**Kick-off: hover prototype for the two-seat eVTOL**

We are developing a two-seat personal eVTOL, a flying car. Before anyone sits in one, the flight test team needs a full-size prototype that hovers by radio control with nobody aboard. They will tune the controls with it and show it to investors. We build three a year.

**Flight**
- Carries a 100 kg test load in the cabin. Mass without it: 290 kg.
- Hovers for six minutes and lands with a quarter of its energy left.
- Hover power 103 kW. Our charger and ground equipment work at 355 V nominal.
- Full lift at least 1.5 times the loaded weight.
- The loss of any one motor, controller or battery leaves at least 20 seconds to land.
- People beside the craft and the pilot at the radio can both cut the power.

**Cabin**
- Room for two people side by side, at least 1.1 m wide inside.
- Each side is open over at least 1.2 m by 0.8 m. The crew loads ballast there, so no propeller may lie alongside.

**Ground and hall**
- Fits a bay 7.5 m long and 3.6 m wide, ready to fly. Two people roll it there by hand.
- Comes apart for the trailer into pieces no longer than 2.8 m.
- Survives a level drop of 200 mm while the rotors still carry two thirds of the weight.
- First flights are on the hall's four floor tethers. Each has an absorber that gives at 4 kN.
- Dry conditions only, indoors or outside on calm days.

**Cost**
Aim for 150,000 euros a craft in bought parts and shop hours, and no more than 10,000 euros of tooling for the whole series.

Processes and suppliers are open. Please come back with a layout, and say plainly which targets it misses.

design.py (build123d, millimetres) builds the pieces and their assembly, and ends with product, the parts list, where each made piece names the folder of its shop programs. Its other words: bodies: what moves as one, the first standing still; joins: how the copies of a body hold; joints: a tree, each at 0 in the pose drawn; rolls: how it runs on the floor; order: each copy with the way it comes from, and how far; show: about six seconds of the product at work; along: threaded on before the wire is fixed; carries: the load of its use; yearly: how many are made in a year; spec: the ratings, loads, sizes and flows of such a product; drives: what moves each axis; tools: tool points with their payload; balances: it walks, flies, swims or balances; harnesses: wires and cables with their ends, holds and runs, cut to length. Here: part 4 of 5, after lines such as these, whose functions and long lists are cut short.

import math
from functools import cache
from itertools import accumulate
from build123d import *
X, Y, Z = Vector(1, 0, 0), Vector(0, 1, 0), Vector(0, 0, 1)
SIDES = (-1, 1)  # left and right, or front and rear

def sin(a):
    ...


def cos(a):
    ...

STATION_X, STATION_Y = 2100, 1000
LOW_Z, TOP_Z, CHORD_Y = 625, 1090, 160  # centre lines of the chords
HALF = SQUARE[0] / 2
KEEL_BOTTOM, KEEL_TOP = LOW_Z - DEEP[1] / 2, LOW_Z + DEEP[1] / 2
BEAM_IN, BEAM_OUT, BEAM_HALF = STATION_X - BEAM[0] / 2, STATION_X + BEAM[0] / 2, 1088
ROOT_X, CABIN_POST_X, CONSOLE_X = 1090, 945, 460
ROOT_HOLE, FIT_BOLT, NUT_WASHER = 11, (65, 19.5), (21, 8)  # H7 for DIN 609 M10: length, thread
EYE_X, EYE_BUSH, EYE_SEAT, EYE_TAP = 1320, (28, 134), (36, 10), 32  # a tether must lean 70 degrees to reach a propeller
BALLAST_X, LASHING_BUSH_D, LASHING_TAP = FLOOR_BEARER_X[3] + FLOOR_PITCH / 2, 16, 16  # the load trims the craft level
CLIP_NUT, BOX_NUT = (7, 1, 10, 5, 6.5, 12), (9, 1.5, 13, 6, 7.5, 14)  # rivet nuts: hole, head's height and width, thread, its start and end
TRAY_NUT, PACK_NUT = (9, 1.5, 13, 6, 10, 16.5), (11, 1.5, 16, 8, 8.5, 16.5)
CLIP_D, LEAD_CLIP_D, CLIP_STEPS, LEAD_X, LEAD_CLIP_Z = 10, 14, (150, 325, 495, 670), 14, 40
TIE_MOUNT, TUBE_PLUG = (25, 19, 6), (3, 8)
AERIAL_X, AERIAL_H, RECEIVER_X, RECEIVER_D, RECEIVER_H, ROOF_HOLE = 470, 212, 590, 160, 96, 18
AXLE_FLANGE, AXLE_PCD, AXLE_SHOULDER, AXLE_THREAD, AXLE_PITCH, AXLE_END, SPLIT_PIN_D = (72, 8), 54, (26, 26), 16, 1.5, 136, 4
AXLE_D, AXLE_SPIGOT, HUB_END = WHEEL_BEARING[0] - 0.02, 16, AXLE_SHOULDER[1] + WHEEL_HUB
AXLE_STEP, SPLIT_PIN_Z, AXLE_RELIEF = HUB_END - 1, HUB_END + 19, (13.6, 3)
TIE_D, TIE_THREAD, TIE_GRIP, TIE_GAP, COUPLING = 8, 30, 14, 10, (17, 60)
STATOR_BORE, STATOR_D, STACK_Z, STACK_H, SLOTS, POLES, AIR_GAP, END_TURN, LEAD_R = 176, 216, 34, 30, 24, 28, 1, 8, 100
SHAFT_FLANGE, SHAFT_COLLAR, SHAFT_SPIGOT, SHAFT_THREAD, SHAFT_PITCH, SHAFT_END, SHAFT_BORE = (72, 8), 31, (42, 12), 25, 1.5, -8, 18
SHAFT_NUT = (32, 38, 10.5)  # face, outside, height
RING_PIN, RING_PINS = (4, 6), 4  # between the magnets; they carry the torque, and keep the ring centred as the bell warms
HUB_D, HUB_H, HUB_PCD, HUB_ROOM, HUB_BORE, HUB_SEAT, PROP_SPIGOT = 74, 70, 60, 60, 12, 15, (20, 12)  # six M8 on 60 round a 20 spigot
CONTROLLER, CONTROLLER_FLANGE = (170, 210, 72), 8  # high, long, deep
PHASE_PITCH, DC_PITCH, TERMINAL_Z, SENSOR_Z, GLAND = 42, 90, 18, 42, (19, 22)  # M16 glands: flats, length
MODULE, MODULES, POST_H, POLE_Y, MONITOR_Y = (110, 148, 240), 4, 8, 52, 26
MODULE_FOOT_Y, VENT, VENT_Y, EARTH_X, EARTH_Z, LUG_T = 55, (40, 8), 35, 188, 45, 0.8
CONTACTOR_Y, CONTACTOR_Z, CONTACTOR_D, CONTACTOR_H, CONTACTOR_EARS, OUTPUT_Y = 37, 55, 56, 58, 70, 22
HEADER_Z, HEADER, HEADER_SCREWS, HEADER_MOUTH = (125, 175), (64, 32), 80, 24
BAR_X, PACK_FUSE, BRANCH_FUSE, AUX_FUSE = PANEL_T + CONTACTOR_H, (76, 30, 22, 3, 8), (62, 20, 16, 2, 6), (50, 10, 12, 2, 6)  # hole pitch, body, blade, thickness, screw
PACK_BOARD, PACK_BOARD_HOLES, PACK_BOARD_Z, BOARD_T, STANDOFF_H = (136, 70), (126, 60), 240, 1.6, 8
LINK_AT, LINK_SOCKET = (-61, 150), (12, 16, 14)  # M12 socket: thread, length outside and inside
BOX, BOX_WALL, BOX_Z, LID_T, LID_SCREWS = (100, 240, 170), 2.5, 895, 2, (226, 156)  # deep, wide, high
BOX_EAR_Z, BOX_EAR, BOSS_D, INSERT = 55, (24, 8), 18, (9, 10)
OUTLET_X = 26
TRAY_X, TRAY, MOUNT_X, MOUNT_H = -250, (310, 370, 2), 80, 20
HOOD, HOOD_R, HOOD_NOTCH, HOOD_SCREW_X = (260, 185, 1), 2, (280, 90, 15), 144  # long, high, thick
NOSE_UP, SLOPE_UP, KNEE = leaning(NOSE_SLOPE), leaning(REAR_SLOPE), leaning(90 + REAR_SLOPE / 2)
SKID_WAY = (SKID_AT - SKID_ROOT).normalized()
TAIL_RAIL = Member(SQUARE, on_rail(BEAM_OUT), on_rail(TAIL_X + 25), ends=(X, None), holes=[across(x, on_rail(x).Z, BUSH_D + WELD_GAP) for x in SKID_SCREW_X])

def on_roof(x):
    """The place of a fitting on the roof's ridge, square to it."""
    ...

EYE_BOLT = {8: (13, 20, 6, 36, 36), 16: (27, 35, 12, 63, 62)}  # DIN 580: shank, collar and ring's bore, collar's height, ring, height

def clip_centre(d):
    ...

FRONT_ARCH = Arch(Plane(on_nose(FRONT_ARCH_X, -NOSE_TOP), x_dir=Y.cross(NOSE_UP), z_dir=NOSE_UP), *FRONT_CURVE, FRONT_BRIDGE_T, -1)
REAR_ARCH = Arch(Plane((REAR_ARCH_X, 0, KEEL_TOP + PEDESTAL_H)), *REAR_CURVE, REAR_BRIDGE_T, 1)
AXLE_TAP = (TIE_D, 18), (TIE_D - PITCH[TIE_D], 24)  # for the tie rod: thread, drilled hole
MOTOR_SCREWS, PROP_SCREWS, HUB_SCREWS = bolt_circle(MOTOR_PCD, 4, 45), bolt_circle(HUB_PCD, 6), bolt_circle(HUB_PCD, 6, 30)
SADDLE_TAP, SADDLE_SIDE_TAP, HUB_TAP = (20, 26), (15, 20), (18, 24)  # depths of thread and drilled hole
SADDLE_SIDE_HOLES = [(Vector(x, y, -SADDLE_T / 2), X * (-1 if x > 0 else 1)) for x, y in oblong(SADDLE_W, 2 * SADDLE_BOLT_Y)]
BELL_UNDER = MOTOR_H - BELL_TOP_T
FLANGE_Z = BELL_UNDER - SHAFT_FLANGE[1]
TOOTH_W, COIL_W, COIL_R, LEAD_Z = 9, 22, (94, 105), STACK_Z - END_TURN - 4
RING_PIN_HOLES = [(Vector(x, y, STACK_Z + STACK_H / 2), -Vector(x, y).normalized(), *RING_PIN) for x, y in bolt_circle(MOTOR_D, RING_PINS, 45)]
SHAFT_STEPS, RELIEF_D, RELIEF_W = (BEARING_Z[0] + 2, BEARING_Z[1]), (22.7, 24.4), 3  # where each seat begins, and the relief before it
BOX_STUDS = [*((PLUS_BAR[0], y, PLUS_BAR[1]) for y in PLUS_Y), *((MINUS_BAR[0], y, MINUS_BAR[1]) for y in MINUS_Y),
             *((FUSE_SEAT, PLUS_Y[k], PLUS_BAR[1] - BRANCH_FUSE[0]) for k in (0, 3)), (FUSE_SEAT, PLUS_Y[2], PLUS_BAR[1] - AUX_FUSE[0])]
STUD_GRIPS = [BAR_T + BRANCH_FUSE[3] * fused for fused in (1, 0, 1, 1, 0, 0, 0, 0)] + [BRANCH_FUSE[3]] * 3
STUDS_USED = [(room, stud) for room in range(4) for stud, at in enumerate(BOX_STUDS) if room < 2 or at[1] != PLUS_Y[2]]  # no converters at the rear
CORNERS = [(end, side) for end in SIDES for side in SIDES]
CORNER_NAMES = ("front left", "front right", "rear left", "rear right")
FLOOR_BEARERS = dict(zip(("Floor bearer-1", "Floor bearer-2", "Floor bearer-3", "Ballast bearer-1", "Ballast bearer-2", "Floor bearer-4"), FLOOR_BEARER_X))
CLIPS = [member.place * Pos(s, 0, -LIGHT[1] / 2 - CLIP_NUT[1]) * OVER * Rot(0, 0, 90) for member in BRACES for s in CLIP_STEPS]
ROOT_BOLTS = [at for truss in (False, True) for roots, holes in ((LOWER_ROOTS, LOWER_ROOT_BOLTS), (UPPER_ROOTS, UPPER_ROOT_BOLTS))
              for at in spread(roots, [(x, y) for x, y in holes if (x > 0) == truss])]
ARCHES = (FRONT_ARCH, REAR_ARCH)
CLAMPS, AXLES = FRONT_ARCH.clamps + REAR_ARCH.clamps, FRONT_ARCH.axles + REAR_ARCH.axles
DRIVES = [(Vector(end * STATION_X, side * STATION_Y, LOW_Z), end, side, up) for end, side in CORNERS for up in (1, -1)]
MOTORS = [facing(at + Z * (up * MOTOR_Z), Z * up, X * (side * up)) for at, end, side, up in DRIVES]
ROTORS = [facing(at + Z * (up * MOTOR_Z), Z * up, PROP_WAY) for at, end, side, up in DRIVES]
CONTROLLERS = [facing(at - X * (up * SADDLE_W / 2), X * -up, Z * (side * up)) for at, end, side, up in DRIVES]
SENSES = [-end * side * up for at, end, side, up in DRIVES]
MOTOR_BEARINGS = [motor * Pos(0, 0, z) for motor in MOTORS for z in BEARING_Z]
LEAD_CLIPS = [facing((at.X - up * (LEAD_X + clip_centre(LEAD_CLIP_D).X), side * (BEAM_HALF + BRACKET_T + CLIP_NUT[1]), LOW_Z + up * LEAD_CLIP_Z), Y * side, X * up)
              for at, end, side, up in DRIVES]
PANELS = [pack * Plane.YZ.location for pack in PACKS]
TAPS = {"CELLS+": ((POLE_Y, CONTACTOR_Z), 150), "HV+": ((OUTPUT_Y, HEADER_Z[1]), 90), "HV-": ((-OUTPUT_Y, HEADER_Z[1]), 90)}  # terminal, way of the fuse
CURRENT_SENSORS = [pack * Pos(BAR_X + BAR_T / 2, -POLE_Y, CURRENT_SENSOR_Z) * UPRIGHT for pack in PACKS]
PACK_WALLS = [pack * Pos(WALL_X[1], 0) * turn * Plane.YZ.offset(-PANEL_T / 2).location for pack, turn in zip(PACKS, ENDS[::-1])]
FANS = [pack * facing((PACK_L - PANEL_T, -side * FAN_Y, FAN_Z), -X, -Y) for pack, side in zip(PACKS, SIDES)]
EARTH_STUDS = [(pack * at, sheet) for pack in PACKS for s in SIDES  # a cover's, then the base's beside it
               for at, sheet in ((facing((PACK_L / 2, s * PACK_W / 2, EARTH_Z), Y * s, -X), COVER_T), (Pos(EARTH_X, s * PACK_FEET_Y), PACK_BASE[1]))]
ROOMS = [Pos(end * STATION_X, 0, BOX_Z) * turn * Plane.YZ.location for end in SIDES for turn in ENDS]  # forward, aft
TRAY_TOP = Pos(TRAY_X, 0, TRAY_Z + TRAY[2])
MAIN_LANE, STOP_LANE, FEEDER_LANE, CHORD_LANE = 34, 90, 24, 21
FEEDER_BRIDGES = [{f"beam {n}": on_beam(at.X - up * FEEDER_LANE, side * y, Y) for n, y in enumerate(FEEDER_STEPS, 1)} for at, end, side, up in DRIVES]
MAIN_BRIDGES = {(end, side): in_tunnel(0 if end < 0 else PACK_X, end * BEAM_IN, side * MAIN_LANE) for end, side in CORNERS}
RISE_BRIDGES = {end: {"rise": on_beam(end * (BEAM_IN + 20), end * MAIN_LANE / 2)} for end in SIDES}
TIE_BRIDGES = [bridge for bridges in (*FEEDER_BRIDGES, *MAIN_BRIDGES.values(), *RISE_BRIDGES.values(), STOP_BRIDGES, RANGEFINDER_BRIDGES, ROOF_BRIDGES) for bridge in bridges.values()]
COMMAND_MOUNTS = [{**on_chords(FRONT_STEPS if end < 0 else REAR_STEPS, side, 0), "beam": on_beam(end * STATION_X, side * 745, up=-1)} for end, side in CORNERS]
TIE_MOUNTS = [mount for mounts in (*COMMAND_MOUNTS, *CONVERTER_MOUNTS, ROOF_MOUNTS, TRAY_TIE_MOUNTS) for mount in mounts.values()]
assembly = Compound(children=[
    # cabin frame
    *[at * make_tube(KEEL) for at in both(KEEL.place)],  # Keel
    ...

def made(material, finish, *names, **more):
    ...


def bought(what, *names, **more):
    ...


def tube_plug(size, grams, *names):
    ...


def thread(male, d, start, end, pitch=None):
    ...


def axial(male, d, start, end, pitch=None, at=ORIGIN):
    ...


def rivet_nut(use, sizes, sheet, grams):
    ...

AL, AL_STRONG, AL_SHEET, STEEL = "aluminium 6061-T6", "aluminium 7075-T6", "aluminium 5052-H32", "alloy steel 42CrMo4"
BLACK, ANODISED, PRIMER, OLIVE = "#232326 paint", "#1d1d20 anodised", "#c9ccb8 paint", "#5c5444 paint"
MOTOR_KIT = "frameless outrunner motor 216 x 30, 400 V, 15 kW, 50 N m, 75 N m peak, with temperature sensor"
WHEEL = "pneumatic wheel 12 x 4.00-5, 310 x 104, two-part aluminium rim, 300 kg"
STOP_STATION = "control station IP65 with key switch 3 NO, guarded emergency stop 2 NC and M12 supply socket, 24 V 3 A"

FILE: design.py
PIECES = {
    **made(AL, BLACK, "Keel", "Cross tube", "Post", "Cabin post", "Cabin stub", "Console strut", "Pack bearer", "Arch pedestal", "Root chord", "Outrigger",
           "Outrigger brace", "Crush sleeve", "Sway brace", "Nose chord", "Nose shoe", "Nose post", "Top chord", "Nose diagonal", "Front box post", "Front diagonal",
           "Nose cross tube", "Plan brace", "Nose bar", "Rear stub", "Slope chord", "Rear post", "Rear box post", "Rising diagonal", "Falling diagonal",
           "Tail rail", "Tail post", "Tail stay", "Tail diagonal", "Tail bar", "Converter plate", "Stop bracket", "Outrigger cap",
           "Cross beam", "Back strut", "Floor bearer", "Ballast bearer",
           "Station gusset", "Nose gusset", "Frame gusset", "Slope gusset", "Corner gusset", "Tail gusset"),
    **made(AL, BLACK, "Tapped bush", threads=axial(False, 10, HALF, -HALF)),
    **made(AL, BLACK, "Tether bush", threads=axial(False, 16, 0, EYE_TAP)),
    **made(AL, BLACK, "Lashing bush", threads=axial(False, 8, 0, -LASHING_TAP)),
    **made(AL, "aluminium", "Nose plate", "Cleat", "Clamp pad", "Front clamp bridge", "Rear clamp bridge", "Wheel spacer", "Bearing spacer"),
    **made(STEEL, "#dcdcd8 paint", "Skid lug", "Skid strut", "Strut cap", "Skid bar"),
    **made(AL_STRONG, "anodised aluminium", "Lower root fitting", "Upper root fitting"),
    **made("ABS", "white paint", "Left nose shell", "Right nose shell", "Left shell", "Right shell", inside="#2a2a2e paint"),
    **made("plywood", "#2a2a2e paint", "Cabin floor", "Front bulkhead", "Rear bulkhead", "Hatch"),
    **made(AL_STRONG, PRIMER, "Front arch", "Rear arch"),
    **made("rubber EPDM", "black rubber", "Clamp liner"),
    **made(STEEL, "zinc steel", "Stub axle", threads=axial(True, AXLE_THREAD, AXLE_END, AXLE_STEP + AXLE_RELIEF[1], AXLE_PITCH) + axial(False, TIE_D, -AXLE_SPIGOT, AXLE_TAP[0][1] - AXLE_SPIGOT)),
    **made(STEEL, "zinc steel", "Front tie rod", threads=axial(True, TIE_D, 0, TIE_THREAD) + axial(True, TIE_D, FRONT_ARCH.tie_length, FRONT_ARCH.tie_length - TIE_THREAD)),
    **made(STEEL, "zinc steel", "Rear tie rod", threads=axial(True, TIE_D, 0, TIE_THREAD) + axial(True, TIE_D, REAR_ARCH.tie_length, REAR_ARCH.tie_length - TIE_THREAD)),
    **made(AL, ANODISED, "Saddle", threads=axial(False, 8, 0, -SADDLE_TAP[0], at=MOTOR_SCREWS) + [thread(False, 6, at, at + way * SADDLE_SIDE_TAP[0]) for at, way in SADDLE_SIDE_HOLES]),
    **made(AL, ANODISED, "Stator carrier", "Rotor bell", "Propeller plate"),
    **made(AL, ANODISED, "Propeller hub", threads=axial(False, 8, HUB_H, HUB_H - HUB_TAP[0], at=PROP_SCREWS)),
    **made(STEEL, "blackened steel", "Motor shaft", threads=axial(True, SHAFT_THREAD, SHAFT_END, SHAFT_STEPS[0] - RELIEF_W, SHAFT_PITCH) + axial(False, 6, BELL_UNDER, FLANGE_Z, at=HUB_SCREWS)),
    **made("stainless steel 304", "stainless steel", "Vent duct"),
    **made(AL_SHEET, "aluminium", "Pack base", "Avionics tray", "Ballast tray"),
    **made(AL_SHEET, "#cfc8bb paint", "Pack placard"),
    **made(AL_SHEET, BLACK, "Avionics hood"),
    **made(AL_SHEET, OLIVE, "Pack cover"),
    **made(AL, OLIVE, "Pack lid"),
    **made("PC V0", "white plastic", "Pack front panel", "Pack partition", "Pack rear wall", "Pack shield"),
    **made("copper", "tin", "Module link", "Plus lead bar", "Minus lead bar", "Output bar", "Plus busbar", "Minus busbar"),
    **made("PA12", "dark grey plastic", "Distribution case"),
    **made("PC V0", "#55555a plastic", "Distribution lid"),
    **made("FR4", "green", "Pack board", "Interlock board"),
    **bought(MOTOR_KIT, "Stator", material="electrical steel", finish="steel", grams=1450),
    **bought(MOTOR_KIT, "Winding", material="copper", finish="copper", grams=1150),
    **bought(MOTOR_KIT, "Magnet ring", material="steel", finish="nickel", grams=1150),
    **bought("carbon propeller 1250 x 660, two blades, anticlockwise", "Propeller CCW", material="carbon fibre", finish="#1c1c1e plastic", grams=620),
    **bought("carbon propeller 1250 x 660, two blades, clockwise", "Propeller CW", material="carbon fibre", finish="#1c1c1e plastic", grams=620),
    **bought("motor controller 450 V, 60 A, 120 A peak, air-cooled, IP65, screw terminals behind glands, isolated command input", "Motor controller", material="aluminium", finish="aluminium", grams=1400),
    **bought("BEARING 6205", "Motor bearing inner ring", "Motor bearing outer ring"),  # 2RS C3, as the wheels' are; the pressed seat also takes retaining compound
    **bought("BEARING 6204", "Wheel bearing inner ring", "Wheel bearing outer ring"),
    **bought("self-locking slotted shaft nut M25x1.5", "Shaft nut", material="steel", finish="zinc steel", grams=40, threads=axial(False, SHAFT_THREAD, 0, SHAFT_NUT[2], SHAFT_PITCH)),
    **bought("bore circlip DIN 472 52 x 2, groove 55 x 2.15", "Bearing circlip", material="spring steel", finish="blackened steel", grams=8),
    **bought("wave spring washer for bearing 6205, 51.5 x 44, 3 high at 200 N", "Wave washer", material="spring steel", finish="blackened steel", grams=2.5),
    **bought("slotted spring pin ISO 8752 4 x 6, heavy duty", "Ring pin", material="spring steel", finish="blackened steel", grams=0.4),
    **bought("hexagon fit bolt DIN 609 M10 x 65, shank 11 k6, class 8.8", "Root bolt", material="steel", finish="zinc steel", grams=55,
             threads=axial(True, 10, -FIT_BOLT[0], FIT_BOLT[1] - FIT_BOLT[0])),
    **bought("thick washer DIN 7989 for M10, 11 x 21 x 8", "Root nut washer", material="steel", finish="zinc steel", grams=15.6),
    **bought("bonded self-locking anchor nut M4, base 18", "Hatch nut", material="stainless steel", finish="stainless steel", grams=2.7, threads=axial(False, 4, 0, 5)),
    **bought(WHEEL, "Rim", material="aluminium", finish="#33343a paint", grams=620),
    **bought(WHEEL, "Tyre", material="rubber", finish="black rubber", grams=1250),
    **bought("castle nut DIN 935 M16x1.5", "Castle nut", material="steel", finish="zinc steel", grams=38, threads=axial(False, AXLE_THREAD, 0, 13, AXLE_PITCH)),
    **bought("opened split pin ISO1234 4 x 32, zinc-plated steel", "Split pin", material="steel", finish="zinc steel", grams=3, set=True),
    **bought("hexagon coupling nut M8 x 60, zinc-plated steel", "Tie coupling", material="steel", finish="zinc steel", grams=90, threads=axial(False, TIE_D, 0, COUPLING[1])),
    **bought("eye bolt DIN580 M16, 700 kg, steel C15E, zinc-plated", "Tether eye", material="forged steel C15E", finish="zinc steel", grams=280, threads=axial(True, 16, -EYE_BOLT[16][0], 0)),
    **bought("eye bolt DIN580 M8, 140 kg, steel C15E, zinc-plated", "Lashing eye", material="forged steel C15E", finish="zinc steel", grams=48, threads=axial(True, 8, -EYE_BOLT[8][0], 0)),
    **bought("polyester webbing 40 x 1.5, 1000 kg, sewn into a loop", "Pack strap", material="fabric", finish="#8f7d58", grams=45, flexible=True),
    **bought("axial fan 60 x 15, 12 V (7 to 15 V) 1.6 W, 28 m3/h", "Pack fan", material="PBT", finish="black plastic", grams=45),
    **bought("self-adhesive silicone foam ring 57 x 76 x 4", "Duct seal", material="silicone foam", finish="grey rubber", grams=3),
    **bought("insulated tap fuse 600 V DC 2 A, ring tongue M8, with lead", "Tap fuse", material="ceramic", finish="orange plastic", grams=9),
    **bought("Hall current sensor 500 A for busbar 24 x 3, 3.3 V, with leads", "Current sensor", material="PBT", finish="black plastic", grams=35),
    **bought("wedge-locking washer pair M8, 8.7 x 13.5 x 2.5", "Lock washer", material="steel", finish="zinc steel", grams=1.5),
    **bought("hook-and-loop strap 20 x 200", "Battery strap", material="fabric", finish="black", grams=3, flexible=True),
    **rivet_nut("Clip", CLIP_NUT, "0.5-3", 2), **rivet_nut("Box", BOX_NUT, "0.5-3", 4.3), **rivet_nut("Tray", TRAY_NUT, "3-5.5", 4.7), **rivet_nut("Pack", PACK_NUT, "0.5-3", 6.7),
    **bought("stainless blind rivet 4.8 x 8, dome, grip 2 to 4", "Gusset rivet", material="stainless steel", finish="stainless steel", grams=2, set=True),
    **tube_plug("60 x 40", 9, "Stub plug", "Chord plug"), **tube_plug("40 x 40", 6, "Tail rail plug"), **tube_plug("40 x 25", 4, "Pack bearer plug"),
    **tube_plug("50 x 25", 5, "Nose bar plug"), **tube_plug("30 x 30", 4, "Tail bar plug"), **tube_plug("dia. 25", 2, "Skid bar plug"),
    **bought("rubber membrane grommet for a 36 mm hole, 36 x 30, 2.5 mm panel", "Large grommet", material="rubber", finish="black rubber", grams=5, flexible=True),
    **bought("rubber membrane grommet for a 26 mm hole, 26 x 20, 2.5 mm panel", "Small grommet", material="rubber", finish="black rubber", grams=3, flexible=True),
    **bought("self-adhesive nylon support, 8 high", "Board support", "Bar support", material="PA6", finish="white plastic", grams=0.6),
    **bought("P-clip 10 mm, band 15 wide, rubber-lined steel, M5", "Cable clip", material="zinc steel", finish="black rubber", grams=9),
    **bought("P-clip 14 mm, band 15 wide, rubber-lined steel, M5", "Lead clip", material="zinc steel", finish="black rubber", grams=11),
    **bought("adhesive-bonded cable tie mount 25 x 19, nylon, for ties up to 5 wide", "Tie mount", material="PA6", finish="black plastic", grams=1.1),
    **bought("weld-on cable tie mount 30 x 16, aluminium, for ties up to 5 wide", "Tie bridge", material=AL_SHEET, finish=BLACK, grams=2.4),
    **bought("rubber buffer mount 20 x 20 M6, soft silicone, 8 N/mm, stud 18 mm and tapped hole", "Tray mount", material="zinc steel", finish="black rubber", grams=20, threads=axial(True, 6, 0, -18) + axial(False, 6, MOUNT_H, MOUNT_H - 7)),
    **bought("hexagon standoff M3 x 8, male-female, brass", "Standoff", material="brass", finish="brass", grams=1.7, threads=axial(True, 3, 0, -6) + axial(False, 3, STANDOFF_H, 2)),
    **bought("knurled brass heat-set insert M6 x 10, 9 across", "Stud insert", material="brass", finish="brass", grams=2, threads=axial(False, 6, INSERT[1], 0)),
    **bought("EPDM sealing washer 16 x 30 x 3", "Roof seal", material="rubber", finish="black rubber", grams=2),
    **bought("hex lock nut M16x1.5, 24 across flats", "Roof nut", material="brass", finish="nickel", grams=12, threads=axial(False, 16, 0, 5, 1.5)),
    **bought("lithium-ion module 24S, 88.8 V, 21 Ah, 10C, 20C for 30 s, with cell monitor, protection and thermistors", "Cell module", material="lithium-ion cells", finish="#30507a plastic", grams=8900,
             threads=axial(False, 8, MODULE[2] + POST_H, MODULE[2] + POST_H - 15, at=[(0, s * POLE_Y) for s in SIDES])
             + axial(False, 6, 0, 12, at=[(0, s * MODULE_FOOT_Y) for s in SIDES])),
    **bought("sealed DC contactor 900 V 350 A, coil 12 V 3 W", "Contactor", material="PA6", finish="black plastic", grams=380,
             threads=axial(False, 8, CONTACTOR_H, CONTACTOR_H - 15, at=[(s * (CONTACTOR_Y - OUTPUT_Y), 0) for s in SIDES])),
    **bought("SB175 panel socket with busbar posts, 600 V 175 A", "Pack socket", material="PC", finish="black plastic", grams=190,
             threads=axial(False, 8, BAR_X, BAR_X - 15, at=[(s * OUTPUT_Y, 0) for s in SIDES])),
    **bought("panel socket M12 A-coded, 5 poles, with leads", "Link socket", material="brass", finish="nickel", grams=22, threads=axial(True, LINK_SOCKET[0], 0, LINK_SOCKET[2])),
    **bought("bolted fuse 500 V DC 400 A", "Pack fuse", material="ceramic", finish="white ceramic", grams=110),
    **bought("bolted fuse 500 V DC 100 A", "Branch fuse", material="ceramic", finish="white ceramic", grams=40),
    **bought("bolted fuse 500 V DC 3 A", "Converter fuse", material="ceramic", finish="white ceramic", grams=12),
    **bought("isolated DC-DC converter 200-450 V to 15 V, 100 W, IP67, output minus on its case", "Converter", material="aluminium", finish="aluminium", grams=700),
    **bought(STOP_STATION, "Stop station", material="PC", finish="yellow plastic", grams=260),
    **bought(STOP_STATION, "Stop guard", material="PA6", finish="black plastic", grams=45),
    **bought(STOP_STATION, "Stop button", material="PA6", finish="red plastic", grams=30),
    **bought(STOP_STATION, "Key switch", material="zinc alloy", finish="black plastic", grams=36),
    **bought("autopilot 5 V 2.5 W with two supply inputs, current-limited ports, three inertial sensors, barometer and compass", "Autopilot", material="aluminium", finish="dark grey plastic", grams=80),
    **bought("command and telemetry radio 900 MHz, 5 V 1.5 W", "Radio", material="aluminium", finish="dark grey plastic", grams=45),
    **bought("radio stop receiver 2.4 GHz, 9-16 V, two channels, each with its supply and relay contact 3 A", "Stop receiver", material="ABS", finish="black plastic", grams=40),
    **bought("LiFePO4 battery 12.8 V 2.5 Ah with protection and thermistor", "Backup battery", material="ABS", finish="black plastic", grams=280),
    **bought("laser rangefinder with optical flow sensor, 5 V, CAN", "Rangefinder", material="ABS", finish="black plastic", grams=45),
    **bought("whip aerial 900 MHz, through-hole mount M16, SMA", "Aerial", material="ABS", finish="black plastic", grams=60, threads=axial(True, 16, 0, -20, 1.5)),
    **bought("GNSS receiver with compass, 5 V, CAN, through-hole mount M16", "Satellite receiver", material="ABS", finish="black plastic", grams=260, threads=axial(True, 16, 0, -20, 1.5)),
    # Screws are class 8.8. Those in tapped metal take threadlocker, and those on busbars a disc spring; neither is listed
    **bought("ISO4762 M10x160", "Saddle bolt"), **bought("ISO7040 M10", "Root nut", "Saddle nut"),
    **bought("ISO4762 M8x55", "Rear clamp bolt"), **bought("ISO4762 M8x45", "Front clamp bolt"),
    **bought("ISO4762 M8x50", "Propeller bolt"), **bought("ISO4762 M8x40", "Axle bolt"), **bought("ISO4762 M8x25", "Motor screw"),
    **bought("ISO4762 M8x22", "Pack bolt"), **bought("ISO4762 M8x20", "Fuse bolt"), **bought("ISO4762 M8x16", "Terminal screw", "Pole screw"),
    **bought("ISO7040 M8", "Clamp nut", "Axle nut", "Fuse nut"), **bought("ISO4762 M6x30", "Hub screw"), **bought("ISO4762 M6x25", "Box screw"),
    **bought("ISO4762 M6x20", "Controller screw"), **bought("ISO4762 M6x16", "Stud screw"), **bought("ISO4762 M6x12", "Module screw"), **bought("ISO4762 M6x8", "Tray screw"),
    **bought("ISO7089 M6", "Box washer"), **bought("ISO4762 M5x16", "Contactor screw", "Socket screw", "Clip screw"), **bought("ISO4762 M5x14", "Unit screw"),
    **bought("ISO7040 M5", "Unit nut", "Earth nut"), **bought("ISO7089 M5", "Panel washer"), **bought("STUD M5x12", "Earth stud"), **bought("ISO4035 M8", "Tie nut"),
    **bought("ISO4762 M3x6", "Board screw"), **bought("ISO4032 M3", "Standoff nut"), **bought("ISO7089 M16", "Axle washer"),
    **bought("ISO2338 10x22", "Front clamp pin"), **bought("ISO2338 10x30", "Rear clamp pin"), **bought("ISO4762 M4x25", "Fan screw"), **bought("ISO4762 M4x12", "Hatch screw"),
    **bought("ISO4762 M10x25", "Skid screw"), **bought("ISO4762 M4x6", "Hood screw"), **bought("CLINCH M4", "Hood nut"),
    **bought("TAPPING 3.5x13", "Cover screw", "Base screw", "Lid screw"),
}


# ---- Order of assembly; the joins are gathered on the way
JOINS = []


def no(name, *numbers):
    return [f"{name}-{n}" for n in numbers]


def lot(name, size=1, k=0):
    """The k-th run of this many copies."""
    return no(name, *range(k * size + 1, (k + 1) * size + 1))


def pair(name, k=0):
    return lot(name, 2, k)


def each(copies):
    return [[copy] for copy in copies]


def put(copies, way=None, travel=60, join=None, *hosts):
    """One step. way: where the copies come from, or a path. Each list of hosts is shared out among the copies."""
    JOINS.extend([copy, host[k * len(host) // len(copies)], join] for host in hosts for k, copy in enumerate(copies))
    if isinstance(way, list):
        return {"put": copies, "path": [list(move) for move in way]}
    return {"put": copies, "from": list(way), "travel": travel} if way else {"put": copies}


def weld(copies, way, *hosts, travel=150):
    return put(copies, way, travel, "weld", *hosts)


def sideways(copies, *hosts, travel=80):
    """Welds a left and a right copy, each from its side."""
    return [weld([copies[k]], Y * side, *([host[k * len(host) // 2]] for host in hosts), travel=travel) for k, side in enumerate(SIDES)]


def group(name, steps, way, travel=60, join=None, *hosts):
    """Built aside, then put in; the join is that of its first piece."""
    JOINS.extend([steps[0]["put"][0], *host, join] for host in hosts)
    return [{"group": name, "steps": steps}, put([f"@{name}"], way, travel)]


def way_of(place, way=Z):
    return (place * Pos(way)).position - place.position


def tie_bridges(first, last, way=Z):
    """Welds those that lie between these x."""
    numbers = [n for n, (piece, at) in enumerate(TIE_BRIDGES, 1) if first < at.position.X < last]
    return weld(no("Tie bridge", *numbers), way, [TIE_BRIDGES[n - 1][0] for n in numbers])


def cabin_frame():
    keels, bearers, floors = pair("Keel"), list(FLOOR_BEARERS), pair("Cabin floor")
    return [put(keels[:1]), weld(no("Cross tube", 4, 5) + pair("Cross beam"), Y, *each(keels)), put(keels[1:], Y),
            weld(bearers, -Z, *each(keels)), weld(lot("Lashing bush", 8), Z, no("Ballast bearer", 1, 2, 2, 1) * 2),
            weld(pair("Post"), Z, keels), weld(pair("Cabin post"), Z, keels), weld(pair("Console strut"), X, keels, pair("Post")),
            weld(pair("Cabin stub"), Z, pair("Post")), weld(pair("Cabin stub", 1), Z, pair("Cabin post")),
            weld(["Cross tube-9"], Z, *each(pair("Cabin stub"))), weld(["Cross beam-3"], Z, *each(pair("Cabin stub", 1))),
            weld(lot("Pack bearer", 3), Z, *each(keels)), tie_bridges(-ROOT_X, ROOT_X, [Z * 20, -X * 50, Z * 700]),
            weld(["Back strut-1"], [-X * 70, Z * 700], *each(no("Cross beam", 1, 3))),
            weld(pair("Arch pedestal"), Z, keels), weld(pair("Clamp pad", 1), Z, pair("Arch pedestal")),
            put(lot("Tray rivet nut", 4), Z, 30, "crimp", no("Keel", 1, 1, 2, 2)),
            put(lot("Pack rivet nut", 12), Z, 30, "crimp", lot("Pack bearer", 3) * 2),
            # a fillet of glue later joins the boards' edges to the shells; it is not listed
            *(put([floor], [Z * 20, Y * side * 500], 0, "glue", *each(bearers)) for floor, side in zip(floors, SIDES)),
            put(["Front bulkhead-1"], -X, 200, "glue", *each(pair("Post") + floors)),
            *group("rear bulkhead", [put(["Rear bulkhead-1"]), put(lot("Hatch nut", 4), X, 30, "glue", ["Rear bulkhead-1"]),
                                     put(pair("Duct seal"), -X, 30, "glue", ["Rear bulkhead-1"])], Z, 800, "glue", *each(keels + floors))]


def truss_base(k):
    """What the two trusses share; k is 0 at the front."""
    inward, beam, chords = X * -SIDES[k], lot("Outrigger", 1, k), pair("Root chord", k)
    return [put(beam), weld(lot("Crush sleeve", 4, k), Z, beam), *sideways(pair("Outrigger cap", k), beam), weld(chords, inward, beam),
            weld(pair("Tether bush", k), -Z, chords), weld(no("Cross tube", *((1, 2, 3), (6, 7, 8))[k]), -Z, *each(chords)),
            weld(pair("Outrigger brace", k), Z, chords, beam), tie_bridges(*sorted(SIDES[k] * x for x in (ROOT_X, BEAM_OUT)))]


def past_posts(k):
    return [X * SIDES[k] * 80, -Z * 45, Y * 500]


def truss_fittings(k, posts):
    """What goes on once the weldment is painted."""
    return [put(lot("Box rivet nut", 4, k), past_posts(k), 0, "crimp", posts), put(pair("Tether eye", k), -Z),
            *(put(pair("Clip rivet nut", 8 + 2 * k + n), Y * side, 30, "crimp", lot("Outrigger cap", 1, 2 * k + n)) for n, side in enumerate(SIDES)),
            put(lot("Clip rivet nut", 8, k), -Z, 60, "crimp", pair("Outrigger brace", k)), put(lot("Cable clip", 8, k), -Z), put(lot("Clip screw", 8, k), -Z)]


def front_truss():
    beam, roots, noses, shoes, tops = ["Outrigger-1"], pair("Root chord"), pair("Nose chord"), pair("Nose shoe"), pair("Top chord")
    uprights = [pair("Nose post"), pair("Nose diagonal"), pair("Front box post"), pair("Front diagonal"), pair("Post", 1)]
    return [*truss_base(0), weld(noses, -X, beam), weld(shoes, -X, noses), *(weld(copies, Z, foot) for copies, foot in zip(uprights, (shoes, noses, beam, roots, roots))),
            weld(["Sway brace-1"], X, *each(pair("Post", 1))), weld(tops, Z, *uprights), weld(["Cross tube-10"], -Z, *each(noses)),
            weld(no("Cross tube", 11, 12, 13) + ["Nose cross tube-1"], Z, *each(tops)), weld(["Plan brace-1"], Z, *each(tops)),
            weld(["Nose cross tube-2"], -X, *each(pair("Nose post"))), weld(["Nose bar-1"], -X, *each(pair("Nose post"))),
            weld(["Nose plate-1"], -X, *each(shoes)), weld(["Converter plate-1"], Z, *each(no("Cross tube", 10, 11)), travel=450),
            weld(["Stop bracket-1"], -Y, tops[:1]), weld(pair("Clamp pad"), -NOSE_UP, shoes), *sideways(pair("Cleat"), noses, beam),
            *sideways(pair("Station gusset"), tops, pair("Front box post"), pair("Nose diagonal")),
            *sideways(pair("Frame gusset"), tops, pair("Post", 1), pair("Front diagonal")),
            *(step for k, side in enumerate(SIDES) for step in (
                put(lot("Nose gusset", 1, k), Y * side), put(lot("Gusset rivet", 5, k), Y * side, 60, "stake", [noses[k]] * 4 + [uprights[1][k]]))),
            *truss_fittings(0, no("Front box post", 2, 1, 1, 2))]


def rear_truss():
    beam, roots, slopes, rails = ["Outrigger-2"], pair("Root chord", 1), pair("Slope chord"), pair("Tail rail")
    uprights = [pair("Rising diagonal"), pair("Rear post"), pair("Falling diagonal"), pair("Rear box post")]
    return [*truss_base(1), *(weld(copies, Z, foot) for copies, foot in zip(uprights, (roots, roots, roots, beam))),
            weld(["Sway brace-2"], -X, *each(pair("Rear post"))), weld(slopes, Z, *uprights), weld(pair("Rear stub"), -X, slopes),
            weld(no("Cross tube", 14, 15), Z, *each(slopes)), weld(rails, X, beam), weld(["Cross tube-16"], Z, *each(rails)),
            weld(["Tail diagonal-1"], X, beam), weld(["Tail stay-1"], X, ["Cross tube-15"]),
            weld(["Tail post-1"], X, ["Cross tube-16"], ["Tail stay-1"], ["Tail diagonal-1"]), weld(["Tail bar-1"], Z, ["Tail post-1"]),
            *(weld(pair("Tapped bush", k), Y * side, [rails[k]]) for k, side in enumerate(SIDES)),
            *sideways(pair("Slope gusset"), slopes, *uprights[:3]), *sideways(pair("Corner gusset"), slopes, pair("Rear box post")),
            *sideways(pair("Tail gusset"), ["Tail post-1"], ["Tail stay-1"]), *truss_fittings(1, no("Rear box post", 1, 2, 2, 1))]


def skid():
    steps = [put(["Skid bar-1"]), weld(pair("Skid strut"), -SKID_WAY, ["Skid bar-1"]), *(weld(pair(name), -SKID_WAY, pair("Skid strut")) for name in ("Strut cap", "Skid lug"))]
    return [*group("skid", steps, -Z, 100), *(put(pair("Skid screw", k), Y * side) for k, side in enumerate(SIDES))]


def root_bolts(half):
    steps = []
    for side in SIDES:
        numbers = [k + 1 for k, at in enumerate(ROOT_BOLTS) if k // 12 == half and at.position.Y * side > 0]
        steps += [put(no("Root bolt", *numbers), Y * side, 80), put(no("Root nut washer", *numbers), Y * -side, 30), put(no("Root nut", *numbers), Y * -side, 30)]
    return steps


def tube_plugs():
    steps = [put(pair("Stub plug", k), X * -end, 30, "press", pair("Cabin stub", k)) for k, end in enumerate(SIDES)]
    steps += [put(pair("Chord plug"), -X, 30, "press", pair("Top chord")), put(pair("Tail rail plug"), way_of(TAIL_RAIL.place, X), 30, "press", pair("Tail rail"))]
    for tube, count in (("Pack bearer", 3), ("Nose bar", 1), ("Tail bar", 1), ("Skid bar", 1)):
        steps += [put(lot(f"{tube} plug", 2 * count)[k::2], Y * side, 30, "press", lot(tube, count)) for k, side in enumerate(SIDES)]
    return steps


def tie_mounts():
    """Bonds the mounts of the airframe; those that come in alike share a step."""
    lots = {}
    for n, (piece, at) in enumerate(TIE_MOUNTS[:-1], 1):
        lots.setdefault(tuple(round(v) for v in way_of(at)), []).append(n)
    return [put(no("Tie mount", *numbers), [Vector(way) * 30, Z * (700 if way[2] == 0 else -100)], 0, "glue", [TIE_MOUNTS[n - 1][0] for n in numbers])
            for way, numbers in lots.items()]


def stub_axle_bolts(k):
    return [put(lot("Axle bolt", 4, k), way_of(AXLES[k])), put(lot("Axle nut", 4, k), -way_of(AXLES[k]), 20)]


def wheel_bearing(k):
    return lot("Wheel bearing inner ring", 1, k) + lot("Wheel bearing outer ring", 1, k)


def wheel(k):
    out = way_of(AXLES[k])
    JOINS.extend([ring, f"Rim-{k + 1}", "press"] for ring in pair("Wheel bearing outer ring", k))
    return [*group(f"{CORNER_NAMES[k]} wheel", [put(lot("Rim", 1, k) + lot("Tyre", 1, k)), put(wheel_bearing(2 * k), -out),
                                                put(lot("Wheel spacer", 1, k), out, 90), put(wheel_bearing(2 * k + 1), out)], out, 130),
            put(lot("Axle washer", 1, k), out), put(lot("Castle nut", 1, k), out), put(lot("Split pin", 1, k), [way_of(AXLES[k], X) * 32, out * 40])]


REAR_ARCH_WAY = [Vector(0, 400, -200), Vector(0, 1200, 400)]  # threaded in from the right, under the back strut, and then laid level
REAR_ARCH_TURN = {"turn": {"at": list(REAR_ARCH.place.position + Y * REAR_ARCH.crown), "axis": list(X), "angle": -30}}


def landing_gear(k):
    """To change the rear leaf the craft is hoisted a metre; unclamped from below and by the hand holes, it is drawn along its own curve through the pod's notch."""
    end, off, up = ("Front", "Rear")[k], way_of(CLAMPS[2 * k]), way_of(ARCHES[k].place)
    rods = pair(f"{end} tie rod")
    return [put(pair("Clamp liner", k), off, 30, "glue", pair("Clamp pad", k)), put(["Rear arch-1"], REAR_ARCH_WAY) | REAR_ARCH_TURN if k else put(["Front arch-1"], off, 700),
            put(pair("Clamp liner", k + 2), off), put(pair(f"{end} clamp pin"), off), put(pair(f"{end} clamp bridge"), off),
            put(lot(f"{end} clamp bolt", 8), -up), put(lot("Clamp nut", 8, k), up, 20),
            put(lot("Stub axle", 1, 2 * k), -Y), *stub_axle_bolts(2 * k), put(rods[:1], Y, 30), put(lot("Tie nut", 1, 2 * k), Y), put(lot("Tie coupling", 1, k), Y),
            *group(f"{CORNER_NAMES[2 * k + 1]} axle", [put(lot("Stub axle", 1, 2 * k + 1)), put(rods[1:], -Y), put(lot("Tie nut", 1, 2 * k + 1), -Y)], Y, ARCHES[k].tie_length + 30),
            *stub_axle_bolts(2 * k + 1), *wheel(2 * k), *wheel(2 * k + 1)]


DRIVE_NAMES = [f"{corner} {level}" for corner in CORNER_NAMES for level in ("upper", "lower")]
PROPELLER_COPIES = [f"Propeller {'CCW' if sense > 0 else 'CW'}-{SENSES[:k + 1].count(sense)}" for k, sense in enumerate(SENSES)]


def motor(k):
    up, own = way_of(MOTORS[k]), lambda name: lot(name, 1, k)
    inner, outer = pair("Motor bearing inner ring", k), pair("Motor bearing outer ring", k)
    JOINS.extend([[*own("Stator"), *own("Stator carrier"), "glue"], [outer[1], *own("Stator carrier"), "press"]])
    pins = [put([pin], way_of(ROTORS[k], -hole[1]), 20, "press", own("Rotor bell")) for pin, hole in zip(lot("Ring pin", RING_PINS, k), RING_PIN_HOLES)]
    steps = [put(own("Stator carrier")), put(own("Stator") + own("Winding"), up), put([inner[1], outer[1]], up), put(own("Bearing circlip"), up, 30, "snap", own("Stator carrier")),
             put(own("Motor shaft"), up, 100, "press", inner[1:]), put(own("Bearing spacer"), -up, 80), put(own("Wave washer"), -up),
             put([inner[0], outer[0]], -up), put(own("Shaft nut"), -up),
             # the pinned bell is balanced to G 2.5 by shallow drillings in its rim
             *group(f"{DRIVE_NAMES[k]} bell", [put(own("Rotor bell")), put(own("Magnet ring"), -up, 70, "glue", own("Rotor bell")), *pins], up, 110),
             put(own("Propeller hub"), up), put(lot("Hub screw", 6, k), up, 100)]
    return [*group(f"{DRIVE_NAMES[k]} motor", steps, up), put(lot("Motor screw", 4, k), up, 130),
            put(own("Motor controller"), way_of(CONTROLLERS[k]), 40), put(lot("Controller screw", 4, k), way_of(CONTROLLERS[k]), 100),
            put(own("Lead clip"), way_of(LEAD_CLIPS[k])), put(lot("Clip screw", 1, len(CLIPS) + k), way_of(LEAD_CLIPS[k]))]


def propeller(k):
    up = way_of(MOTORS[k])
    return [put(PROPELLER_COPIES[k:k + 1], up), put(lot("Propeller plate", 1, k), up), put(lot("Lock washer", 6, k), up), put(lot("Propeller bolt", 6, k), up)]


def pack(k):
    """Built on the bench. It is charged in place; for repair two people lift it 200 mm by its straps and take it out through the doorway."""
    own = lambda name, size=1: lot(name, size, k)
    panel = [put(own("Pack front panel")), put(own("Contactor", 2), X), put(own("Panel washer", 4), X, 80), put(own("Contactor screw", 4), X, 80),
             put(own("Pack socket", 2), -X, 90), put(lot("Panel washer", 4, k + 2), -X),
             put(own("Socket screw", 4) + own("Link socket"), -X), put(own("Standoff", 4), X), put(own("Pack board"), X, 80), put(own("Board screw", 4), X),
             *group(f"minus lead {k + 1}", [put(own("Minus lead bar")), put(own("Current sensor"), -Z, 190, "glue", own("Minus lead bar"))], X),
             put(own("Output bar", 2) + own("Pack fuse"), X), put(own("Tap fuse", len(TAPS)), X), put(own("Terminal screw", 8), X),
             put(own("Plus lead bar"), X), put(own("Fuse bolt"), X), put(own("Fuse nut"), [-X * 18, Y * 50])]
    screws, studs, nuts = own("Cover screw", 12), own("Earth stud", 4), own("Earth nut", 4)
    covers = [step for n, (cover, side) in enumerate(zip(own("Pack cover", 2), SIDES))
              for step in group(f"cover {2 * k + n + 1}", [put([cover]), put([studs[2 * n]], Y * -side, 30, "press", [cover])], [Z * 12, Y * side * 120])]
    JOINS.append([*own("Pack shield"), own("Pack cover", 2)[0], "glue"])  # transfer tape under one ledge
    steps = [put(own("Pack base")), put(studs[1::2], -Z, 30, "press", own("Pack base")), *(put([module], Z, 260) for module in own("Cell module", MODULES)),
             put(own("Module screw", 2 * MODULES), -Z), put(own("Bar support"), Z, 60, "glue", own("Cell module", MODULES)[1:]),
             *group(f"rear wall {k + 1}", [put(own("Pack rear wall")), put(own("Pack fan"), -X), put(own("Fan screw", 4), -X)], X),
             put(own("Pack partition"), -X, 100, "glue", own("Cell module", MODULES)),  # on foam tape
             *group(f"front panel {k + 1}", panel, Z, 280), put(own("Base screw", 4), -Z), put(own("Module link", MODULES - 1), Z), put(own("Pole screw", 2 * MODULES), Z),
             put(own("Pack shield"), Z), *covers, put(screws[:4], -Y), put(screws[4:8], Y), put(own("Pack lid"), Z), put(screws[8:], Z),
             put(nuts[:1], -Y), put(nuts[2:3], Y), put(nuts[1::2], Z), put(own("Pack placard"), Y * SIDES[k], 30, "glue", own("Pack cover", 2)[k:]),
             put(own("Pack strap", 2), None, 0, "tie", own("Pack base")) | {"in_place": "threaded"}]
    return [*group(f"pack {k + 1}", steps, [Vector(-4, 0, 10), -X * 21, Z * 1000]), put(own("Pack bolt", 6), Z, 320)]


def distribution_box(k):
    case = lot("Distribution case", 1, k)
    steps = [put(case), put(lot("Large grommet", 6, k) + pair("Small grommet", k), -Z, 30, "snap", case)]
    for room in (2 * k, 2 * k + 1):
        out, studs = way_of(ROOMS[room]), [n for n, used in enumerate(STUDS_USED, 1) if used[0] == room]
        steps += [put(no("Stud insert", *studs), out, 60, "press", case),  # melted in, so that the plastic fills their knurls
                  put(lot("Plus busbar", 1, room) + lot("Minus busbar", 1, room), out), put(pair("Branch fuse", room) + lot("Converter fuse", 1 - k, room), out),
                  put(no("Stud screw", *studs), out)]
    return [*group(f"box {k + 1}", steps, past_posts(k)), put(lot("Box washer", 4, k), past_posts(k)), put(lot("Box screw", 4, k), past_posts(k))]


def avionics():
    tray = [put(["Avionics tray-1"]), put(lot("Hood nut", 4), -Z, 30, "press", ["Avionics tray-1"]),
            put(lot("Standoff", 4, 2), Z), put(lot("Standoff nut", 4), -Z), put(pair("Board support"), Z, 60, "glue", ["Avionics tray-1"]),
            put(["Interlock board-1"], Z), put(lot("Board screw", 4, 2), Z), put(no("Tie mount", len(TIE_MOUNTS)), Z, 30, "glue", ["Avionics tray-1"]),
            put(["Backup battery-1"], Z), put(["Battery strap-1"], None, 0, "tie", ["Backup battery-1"], ["Avionics tray-1"]) | {"in_place": "tied"},
            put(["Autopilot-1", "Radio-1", "Stop receiver-1"], Z, 60, "glue", ["Avionics tray-1"])]  # on foam tape, which is cut to change them
    return [put(lot("Tray mount", 4), Z), *group("avionics", tray, Z, 600), put(lot("Tray screw", 4), Z)]


def outlying_units():
    return [put(["Rangefinder-1"], -Z, 60, "glue", ["Cross beam-2"]),  # on foam tape
            put(pair("Converter"), Z, 320), put(lot("Unit screw", 4), -X), put(lot("Unit nut", 4), X, 30),
            put(["Stop station-1", "Stop guard-1", "Stop button-1", "Key switch-1"], -Y), put(pair("Unit screw", 2), -Y), put(pair("Unit nut", 2), Y)]


def pod():
    steps = [put(["Left nose shell-1"], -Y, 1300, "glue", ["Front bulkhead-1"]),  # glass tape backs the seams inside; it is not drawn
             put(["Left shell-1"], -Y, 1300, "glue", ["Rear bulkhead-1"], ["Left nose shell-1"]),
             put(["Right nose shell-1"], Y, 1300, "glue", ["Front bulkhead-1"], ["Left nose shell-1"]),
             put(["Right shell-1"], Y, 1300, "glue", ["Rear bulkhead-1"], ["Left shell-1"], ["Right nose shell-1"])]
    for k, (fitting, x) in enumerate((("Aerial-1", AERIAL_X), ("Satellite receiver-1", RECEIVER_X))):
        up = way_of(on_roof(x))
        steps += [put(lot("Roof seal", 1, k), up), put([fitting], up), put(lot("Roof seal", 1, k + 2), -up), put(lot("Roof nut", 1, k), -up)]
    return [*steps, put(pair("Vent duct"), X, 300, "glue", ["Rear bulkhead-1"], ["Left shell-1", "Right shell-1"]),  # in fire-stop silicone
            *(put(copies, [-X * 60, Vector(-500, 0, -100), -Y * 1000]) for copies in (["Hatch-1"], lot("Hatch screw", 4))),
            *(put([tray], [Z * 180, -X * 100, Y * side * 600]) for tray, side in zip(pair("Ballast tray"), SIDES)),
            *(put(lot("Lashing eye", 4, k), [Z * 320, Y * side * 600]) for k, side in enumerate(SIDES))]

ORDER = [
    *cabin_frame(),
    *(put(pair("Lower root fitting", k) + pair("Upper root fitting", k), X * end, 120) for k, end in enumerate(SIDES)), *root_bolts(0),
    *group("front truss", front_truss(), -X, 150), *group("rear truss", rear_truss(), X, 150), *root_bolts(1),
    *skid(), *tube_plugs(), *tie_mounts(), *landing_gear(0), *landing_gear(1),
    # the sleeves are dressed flush, and the saddle bolts take 25 N m
    put(lot("Saddle", 8)[::2], Z), put(lot("Saddle bolt", 8), Z, 190), put(lot("Saddle", 8)[1::2], -Z), put(lot("Saddle nut", 8), -Z),
    *(step for k in range(8) for step in motor(k)),
    *outlying_units(), *distribution_box(0), *distribution_box(1), *pack(0), *pack(1), *avionics(),
    *(step for k, room in enumerate(ROOMS) for step in (put(lot("Distribution lid", 1, k), way_of(room)), put(lot("Lid screw", 4, k), way_of(room), 30))),
    *pod(), put(["Avionics hood-1"], [Z * 200, -Y * 900]), put(lot("Hood screw", 4), [Z * 220, -Y * 900]),
    *(step for k in range(8) for step in propeller(k)),
]


# ---- Electrics
# Traction, 355 V: two packs of four modules (7.5 kWh, 150 A in hover each), fused at 400 A and switched in both poles by contactors.
#   Each pack > two mains of 35 mm2 (75 A) > its room in the front and the rear box > 100 A fuses > feeders of 10 mm2 (38 A, 97 A for seconds)
#   > controllers > phases of 10 mm2 (50 A, 94 A for seconds) > motors. The left pack drives the upper four, the right pack the lower four.
#   The motors run without encoder or brake; each winding's temperature sensor goes to its controller.
# Control, 15 V, in two channels of 2 A that share no fuse, regulator, buffer or cable: 1 has the left pack and the upper rotors, 2 the others.
#   Each has a converter on its pack (3 A fuse in the front box). The backup battery, behind a 3 A fuse and the key's third contact, starts both;
#   the converters, or a 15 V ground supply at the stop station, charge it at 0.7 A up to 14.3 V, and the autopilot reads its voltage.
#   Stop loops, one a channel: key switch > emergency stop > radio stop > ARM, which feeds two contactor coils and enables four commands.
#   Pack boards: coils, precharge, current, bus voltage, insulation, fan, and the cell monitors on CAN; a dead CAN opens no contactor.
# 5 V, 2 A in each channel: one of the autopilot's two inputs, the buffer, and four command inputs, each behind 33 ohm.
#   Radio and satellite receiver hang on the autopilot's limited ports; rangefinder and telemetry selector have a third, fused regulator.
# Charging: key out, and both mains and the link pulled from the pack. The charger takes a pack socket and the link socket, by which it feeds
#   board, fan and coils and reads the cells; no controller is then live. The second pack socket is, so the charger's plug has a blank that fills it.
# Neither traction pole is earthed, and the airframe carries no current. Touchable metal is bonded to it: each pack cover by its own lead, the pack
#   bases through their rivet nuts, and lids, motors, controllers and converters (with the control ground) through seats that are scraped bare at assembly.
CAN, HV, CHANNELS, SELECT = ["CANH", "CANL"], (("HV+", "red"), ("HV-", "black")), (1, 2), ["SEL0", "SEL1", "SEL2"]
PACK_LINK, MONITOR_LINK = ["PACK", "GND", "ARM", *CAN], ["PACK", "GND", *CAN]
HUB_END_X, HUB_SIDE_Y, COMMAND_Y = 74, 64, {1: 56, -1: 40}
HUB_SOCKETS = {  # family, place, turn, nets; all plugs latch
    **{f"J{n}": ("XA", (end * HUB_END_X, side * COMMAND_Y[up]), 90, [f"FEED{n}", "GND", f"PWM{n}", f"TLM{n}"]) for n, (at, end, side, up) in enumerate(DRIVES, 1)},
    "J9": ("XA", (-HUB_END_X, -24), 90, ["STOP1", "LOOP1", "FUSED", "KEYED"]), "J10": ("XA", (-HUB_END_X, -8), 90, ["STOP2", "LOOP2", "IN3", "GND"]),
    **{f"J{10 + k}": ("VH", (-HUB_END_X, 15 * k - 7), 90, [f"IN{k}", "GND"]) for k in CHANNELS},
    **{f"J{12 + k}": ("XA", (HUB_END_X, 20 * SIDES[k - 1]), 90, [f"PACK{k}", "GND", f"ARM{k}", *CAN]) for k in CHANNELS},
    "J15": ("XA", (HUB_END_X, 0), 90, ["+5VS", "GND", *CAN]),
    **{f"J{15 + k}": ("XA", (30 * SIDES[k - 1], -HUB_SIDE_Y), 0, [f"+5V_{k}", "GND", *(f"OUT{n}" for n in range(k, 9, 2)), f"SAFE{k}"]) for k in CHANNELS},
    "J18": ("XA", (0, -HUB_SIDE_Y), 0, [*CAN, "GND", "TLM", *SELECT, "LEVEL"]), "J19": ("VH", (-30, HUB_SIDE_Y), 0, ["BAT", "GND"]),
    **{f"J{19 + k}": ("XA", (22 * k - 22, HUB_SIDE_Y), 0, [f"STOP{k}", "GND", f"LOOP{k}", f"ARM{k}"]) for k in CHANNELS}}
PACK_SOCKETS = {"J1": ("XA", (-44, -26), 0, PACK_LINK), "J2": ("XA", (-18, -26), 0, ["ARM", "COIL1"]), "J3": ("XA", (2, -26), 0, ["ARM", "COIL2"]),
                "J4": ("GH", (-MONITOR_Y, 22), 0, MONITOR_LINK), "J5": ("Mini-Fit", (34, 22), 0, ["HV-", None, "HV+", None, "CELLS+", None]),
                "J6": ("XA", (-POLE_Y, 14), 0, ["+3V3", "GND", "AMPS"])}
COLOURS = ("red", "black", "white", "yellow", "green", "blue", "brown", "grey", "violet", "orange")
UNITS_IN, BOXES_IN, PACKS_IN, TRAY_IN, ROOF_ON = "Unit nut-5", "Box screw-8", "Pack bolt-12", "Tray screw-1", "Roof nut-2"  # stages of the wiring


def spot(place, *point):
    return [round(v, 2) for v in (place * Pos(*point)).position]


def end_on(copy, by, place, point, out, row=X, **more):
    """A cable's end at a point of a placed piece."""
    return {"on": copy, "by": by, "at": spot(place, *point), "out": list(way_of(place, out)), "row": list(way_of(place, row)), **more}


def on_hub(reference, after=TRAY_IN):
    return {"board": "Interlock board-1", "ref": reference, "keyed": "numbered sleeve", "after": after}


TIE_HOSTS = [(place, f"{name}-{n}") for name, places in (("Tie bridge", TIE_BRIDGES), ("Tie mount", TIE_MOUNTS)) for n, place in enumerate(places, 1)]


def ties(places, bundle):
    """The holds of a bundle of this diameter: on a bridge or mount where there is one, or else round the piece."""
    holds = {}
    for name, (piece, at) in places.items():
        host = next((copy for place, copy in TIE_HOSTS if place is places[name]), piece)
        holds[name] = {"tie": host, "at": spot(at, 0, 0, TIE_MOUNT[2] * (host != piece) + bundle / 2), "along": list(way_of(at, X))}
    return holds


def in_clip(copy, place, d):
    return {"by": copy, "at": spot(place, *clip_centre(d)), "along": list(way_of(place, Y))}


def span(a, b):
    """The free length between two holds, with a little more where they are out of line."""
    step = Vector(b["at"]) - Vector(a["at"])
    return round(step.length + 1 + 0.1 * step.cross(Vector(a["along"])).length)


def taut(holds, kind):
    """A run straight through the holds of this kind."""
    names = [name for name in holds if name.startswith(kind)]
    return [names[0], *(word for a, b in zip(names, names[1:]) for word in (span(holds[a], holds[b]), b))]


def cable(kind, start, end, nets, amps=0.1):
    return {"kind": kind, "from": start, "to": end, "cores": [[net, str(n), str(n), colour, amps] for n, (net, colour) in enumerate(zip(nets, COLOURS), 1)]}


def loom(size, start, end, nets, amps=0.1):
    return [[net, f"{start}.{n}", f"{end}.{n}", f"{size} {colour}", amps] for n, (net, colour) in enumerate(zip(nets, COLOURS), 1)]


def on_stud(room, stud):
    """A lug that is bolted down on the bench, before the box goes into the truss."""
    (x, y, z), screw = BOX_STUDS[stud], f"Stud screw-{STUDS_USED.index((room, stud)) + 1}"
    return end_on(screw, "ring M6", ROOMS[room], (y, z, x + STUD_GRIPS[stud]), -Y, Z, after=screw)


def outlet(room, y):
    return spot(ROOMS[room], y, -BOX[2] / 2, OUTLET_X)


def room_of(end, up):
    return (end + 1) + (up < 0)


def motor_leads(k):
    at, end, side, up = DRIVES[k]
    winding, controller, edge = f"Winding-{k + 1}", f"Motor controller-{k + 1}", CONTROLLER[1] / 2
    return {"name": f"Motor {k + 1}", "after": "Clip screw-24",
            "ends": {"motor": end_on(winding, "lead", MOTORS[k], (-side * LEAD_X, LEAD_R - 1, LEAD_Z), -Z, pitch=7),
                     "phases": end_on(controller, "screw", CONTROLLERS[k], (0, edge + GLAND[1], TERMINAL_Z), Y, pitch=PHASE_PITCH),
                     "probe": end_on(winding, "lead", MOTORS[k], (-side * LEAD_R * sin(30), LEAD_R * cos(30), LEAD_Z), -Z),
                     "sensor": end_on(controller, "M8 3", CONTROLLERS[k], (0, edge, SENSOR_Z), Y)},
            "holds": {"tip": in_clip(f"Lead clip-{k + 1}", LEAD_CLIPS[k], LEAD_CLIP_D)},
            "runs": [["motor", 72, "tip", 245, list(at + Vector(-up * 24, side * 150, -up * 8)), list(at + Vector(-up * 52, side * 205, -up * 8)), "phases"],
                     ["probe", 87, "tip", 185, list(at + Vector(-up * 50, side * 160, up * 18)), list(at + Vector(-up * 90, side * 178, up * 18)), "sensor"]],
            "wires": [[f"{phase}{k + 1}", f"motor.{n}", f"phases.{n}", "10 mm2 black silicone", 50] for n, phase in enumerate("UVW", 1)],
            "cables": [cable("2x0.14 cable", "probe", "sensor", ["NTC", "NTC RETURN"], 0.01)]}


def feeder(k):
    at, end, side, up = DRIVES[k]
    room, hand = room_of(end, up), -side * up  # hand: the side of the room that it leaves by
    holds = ties(FEEDER_BRIDGES[k], 14)
    return {"name": f"Feeder {k + 1}", "after": BOXES_IN, "holds": holds,
            "ends": {"plus": on_stud(room, 8 + (hand > 0)), "minus": on_stud(room, 4 + 3 * (hand > 0)),
                     "supply": end_on(f"Motor controller-{k + 1}", "screw", CONTROLLERS[k], (0, -CONTROLLER[1] / 2 - GLAND[1], TERMINAL_Z), -Y, pitch=DC_PITCH)},
            "runs": [*([pole, 335, outlet(room, hand * y), [at.X - up * 31, side * CHORD_Y, z], "beam 1"] for pole, y, z in (("plus", 89, 738), ("minus", 73, 726))),
                     {"via": [*taut(holds, "beam"), 175, [at.X - up * 62, side * 810, KEEL_TOP - 15], "supply"], "cover": "braid"}],
            "wires": [[net, f"{pole}.1", f"supply.{n}", f"10 mm2 {colour} silicone", 38] for n, (pole, (net, colour)) in enumerate(zip(("plus", "minus"), HV), 1)]}


def main(k, end):
    """From pack k to its room in the front or the rear box."""
    side = SIDES[k]
    room, y, x = room_of(end, -side), side * MAIN_LANE, end * STATION_X + side * OUTLET_X
    holds = ties(MAIN_BRIDGES[end, side], 21)
    down = [385, [5, side * 80, 760]] if end < 0 else [520, [40, side * 95, 750], [130, side * 50, 615]]
    if side == end:  # the room beyond the outrigger
        rise, lengths = ties(RISE_BRIDGES[end], 21), (265, 270, 185)
    else:
        rise, lengths = {"rise": {"at": [x - end * 30, y / 2, 735], "along": [end * sin(40), 0, cos(40)]}}, (258, 215, 126)
    return {"name": f"Main {room + 1}", "after": BOXES_IN, "holds": holds | rise,
            "ends": {"pack": end_on(f"Pack socket-{2 * k + 1 + (end < 0)}", "SB175", PANELS[k], (0, HEADER_Z[end < 0], -HEADER_MOUTH), -Z, -X, keyed="either socket serves", after=PACKS_IN),
                     "plus": on_stud(room, 1), "minus": on_stud(room, 5)},
            "runs": [{"via": ["pack", *down, *taut(holds, "cross"), lengths[0], "rise"], "cover": "braid"},
                     ["rise", lengths[1], outlet(room, -8), "plus"], ["rise", lengths[2], outlet(room, 8), "minus"]],
            "wires": [[net, f"pack.{n}", f"{pole}.1", f"35 mm2 {colour} silicone", 75] for n, (pole, (net, colour)) in enumerate(zip(("plus", "minus"), HV), 1)]}


def commands(k):
    """To both controllers of a corner, by the tunnel and the clips under the brace."""
    end, side = CORNERS[k]
    point = lambda x, y, z: [end * x, side * y, z]
    clips = {f"clip {n + 1}": in_clip(f"Cable clip-{n + 1}", CLIPS[n], CLIP_D) for n in range(4 * k, 4 * k + 4)[::end * side]}
    last, (inner, outer) = list(clips)[-1], ("upper", "lower")[::end]
    holds = ties(COMMAND_MOUNTS[k], 11) | ties({"beam": COMMAND_MOUNTS[k]["beam"]}, 6) | clips
    ends, cables = {}, []
    for n, level in enumerate(("upper", "lower"), 2 * k + 1):
        ends |= {f"J{n}": on_hub(f"J{n}"), level: end_on(f"Motor controller-{n}", "M12 4", CONTROLLERS[n - 1], (0, -CONTROLLER[1] / 2, SENSOR_Z), -Y, keyed="by length")}
        cables.append(cable("4x0.25 screened cable", f"J{n}", level, HUB_SOCKETS[f"J{n}"][3]))
    return {"name": f"Commands {CORNER_NAMES[k]}", "after": UNITS_IN, "ends": ends, "holds": holds, "cables": cables,
            "runs": [*([f"J{n}", 355 if end < 0 else 410, under_hood(f"J{n}"), "chord 1"] for n in (2 * k + 1, 2 * k + 2)),
                     [*taut(holds, "chord"), 405, point(1430, 135, 545), *taut(holds, "clip")],
                     [last, 248, point(2005, 745, 552), point(1998, 790, 595), inner], [last, 175, "beam", 205, outer]]}


def under_hood(reference):
    x, y = HUB_SOCKETS[reference][1]
    return spot(TRAY_TOP, math.copysign(HOOD[0] / 2, x), 1.15 * y, 62)
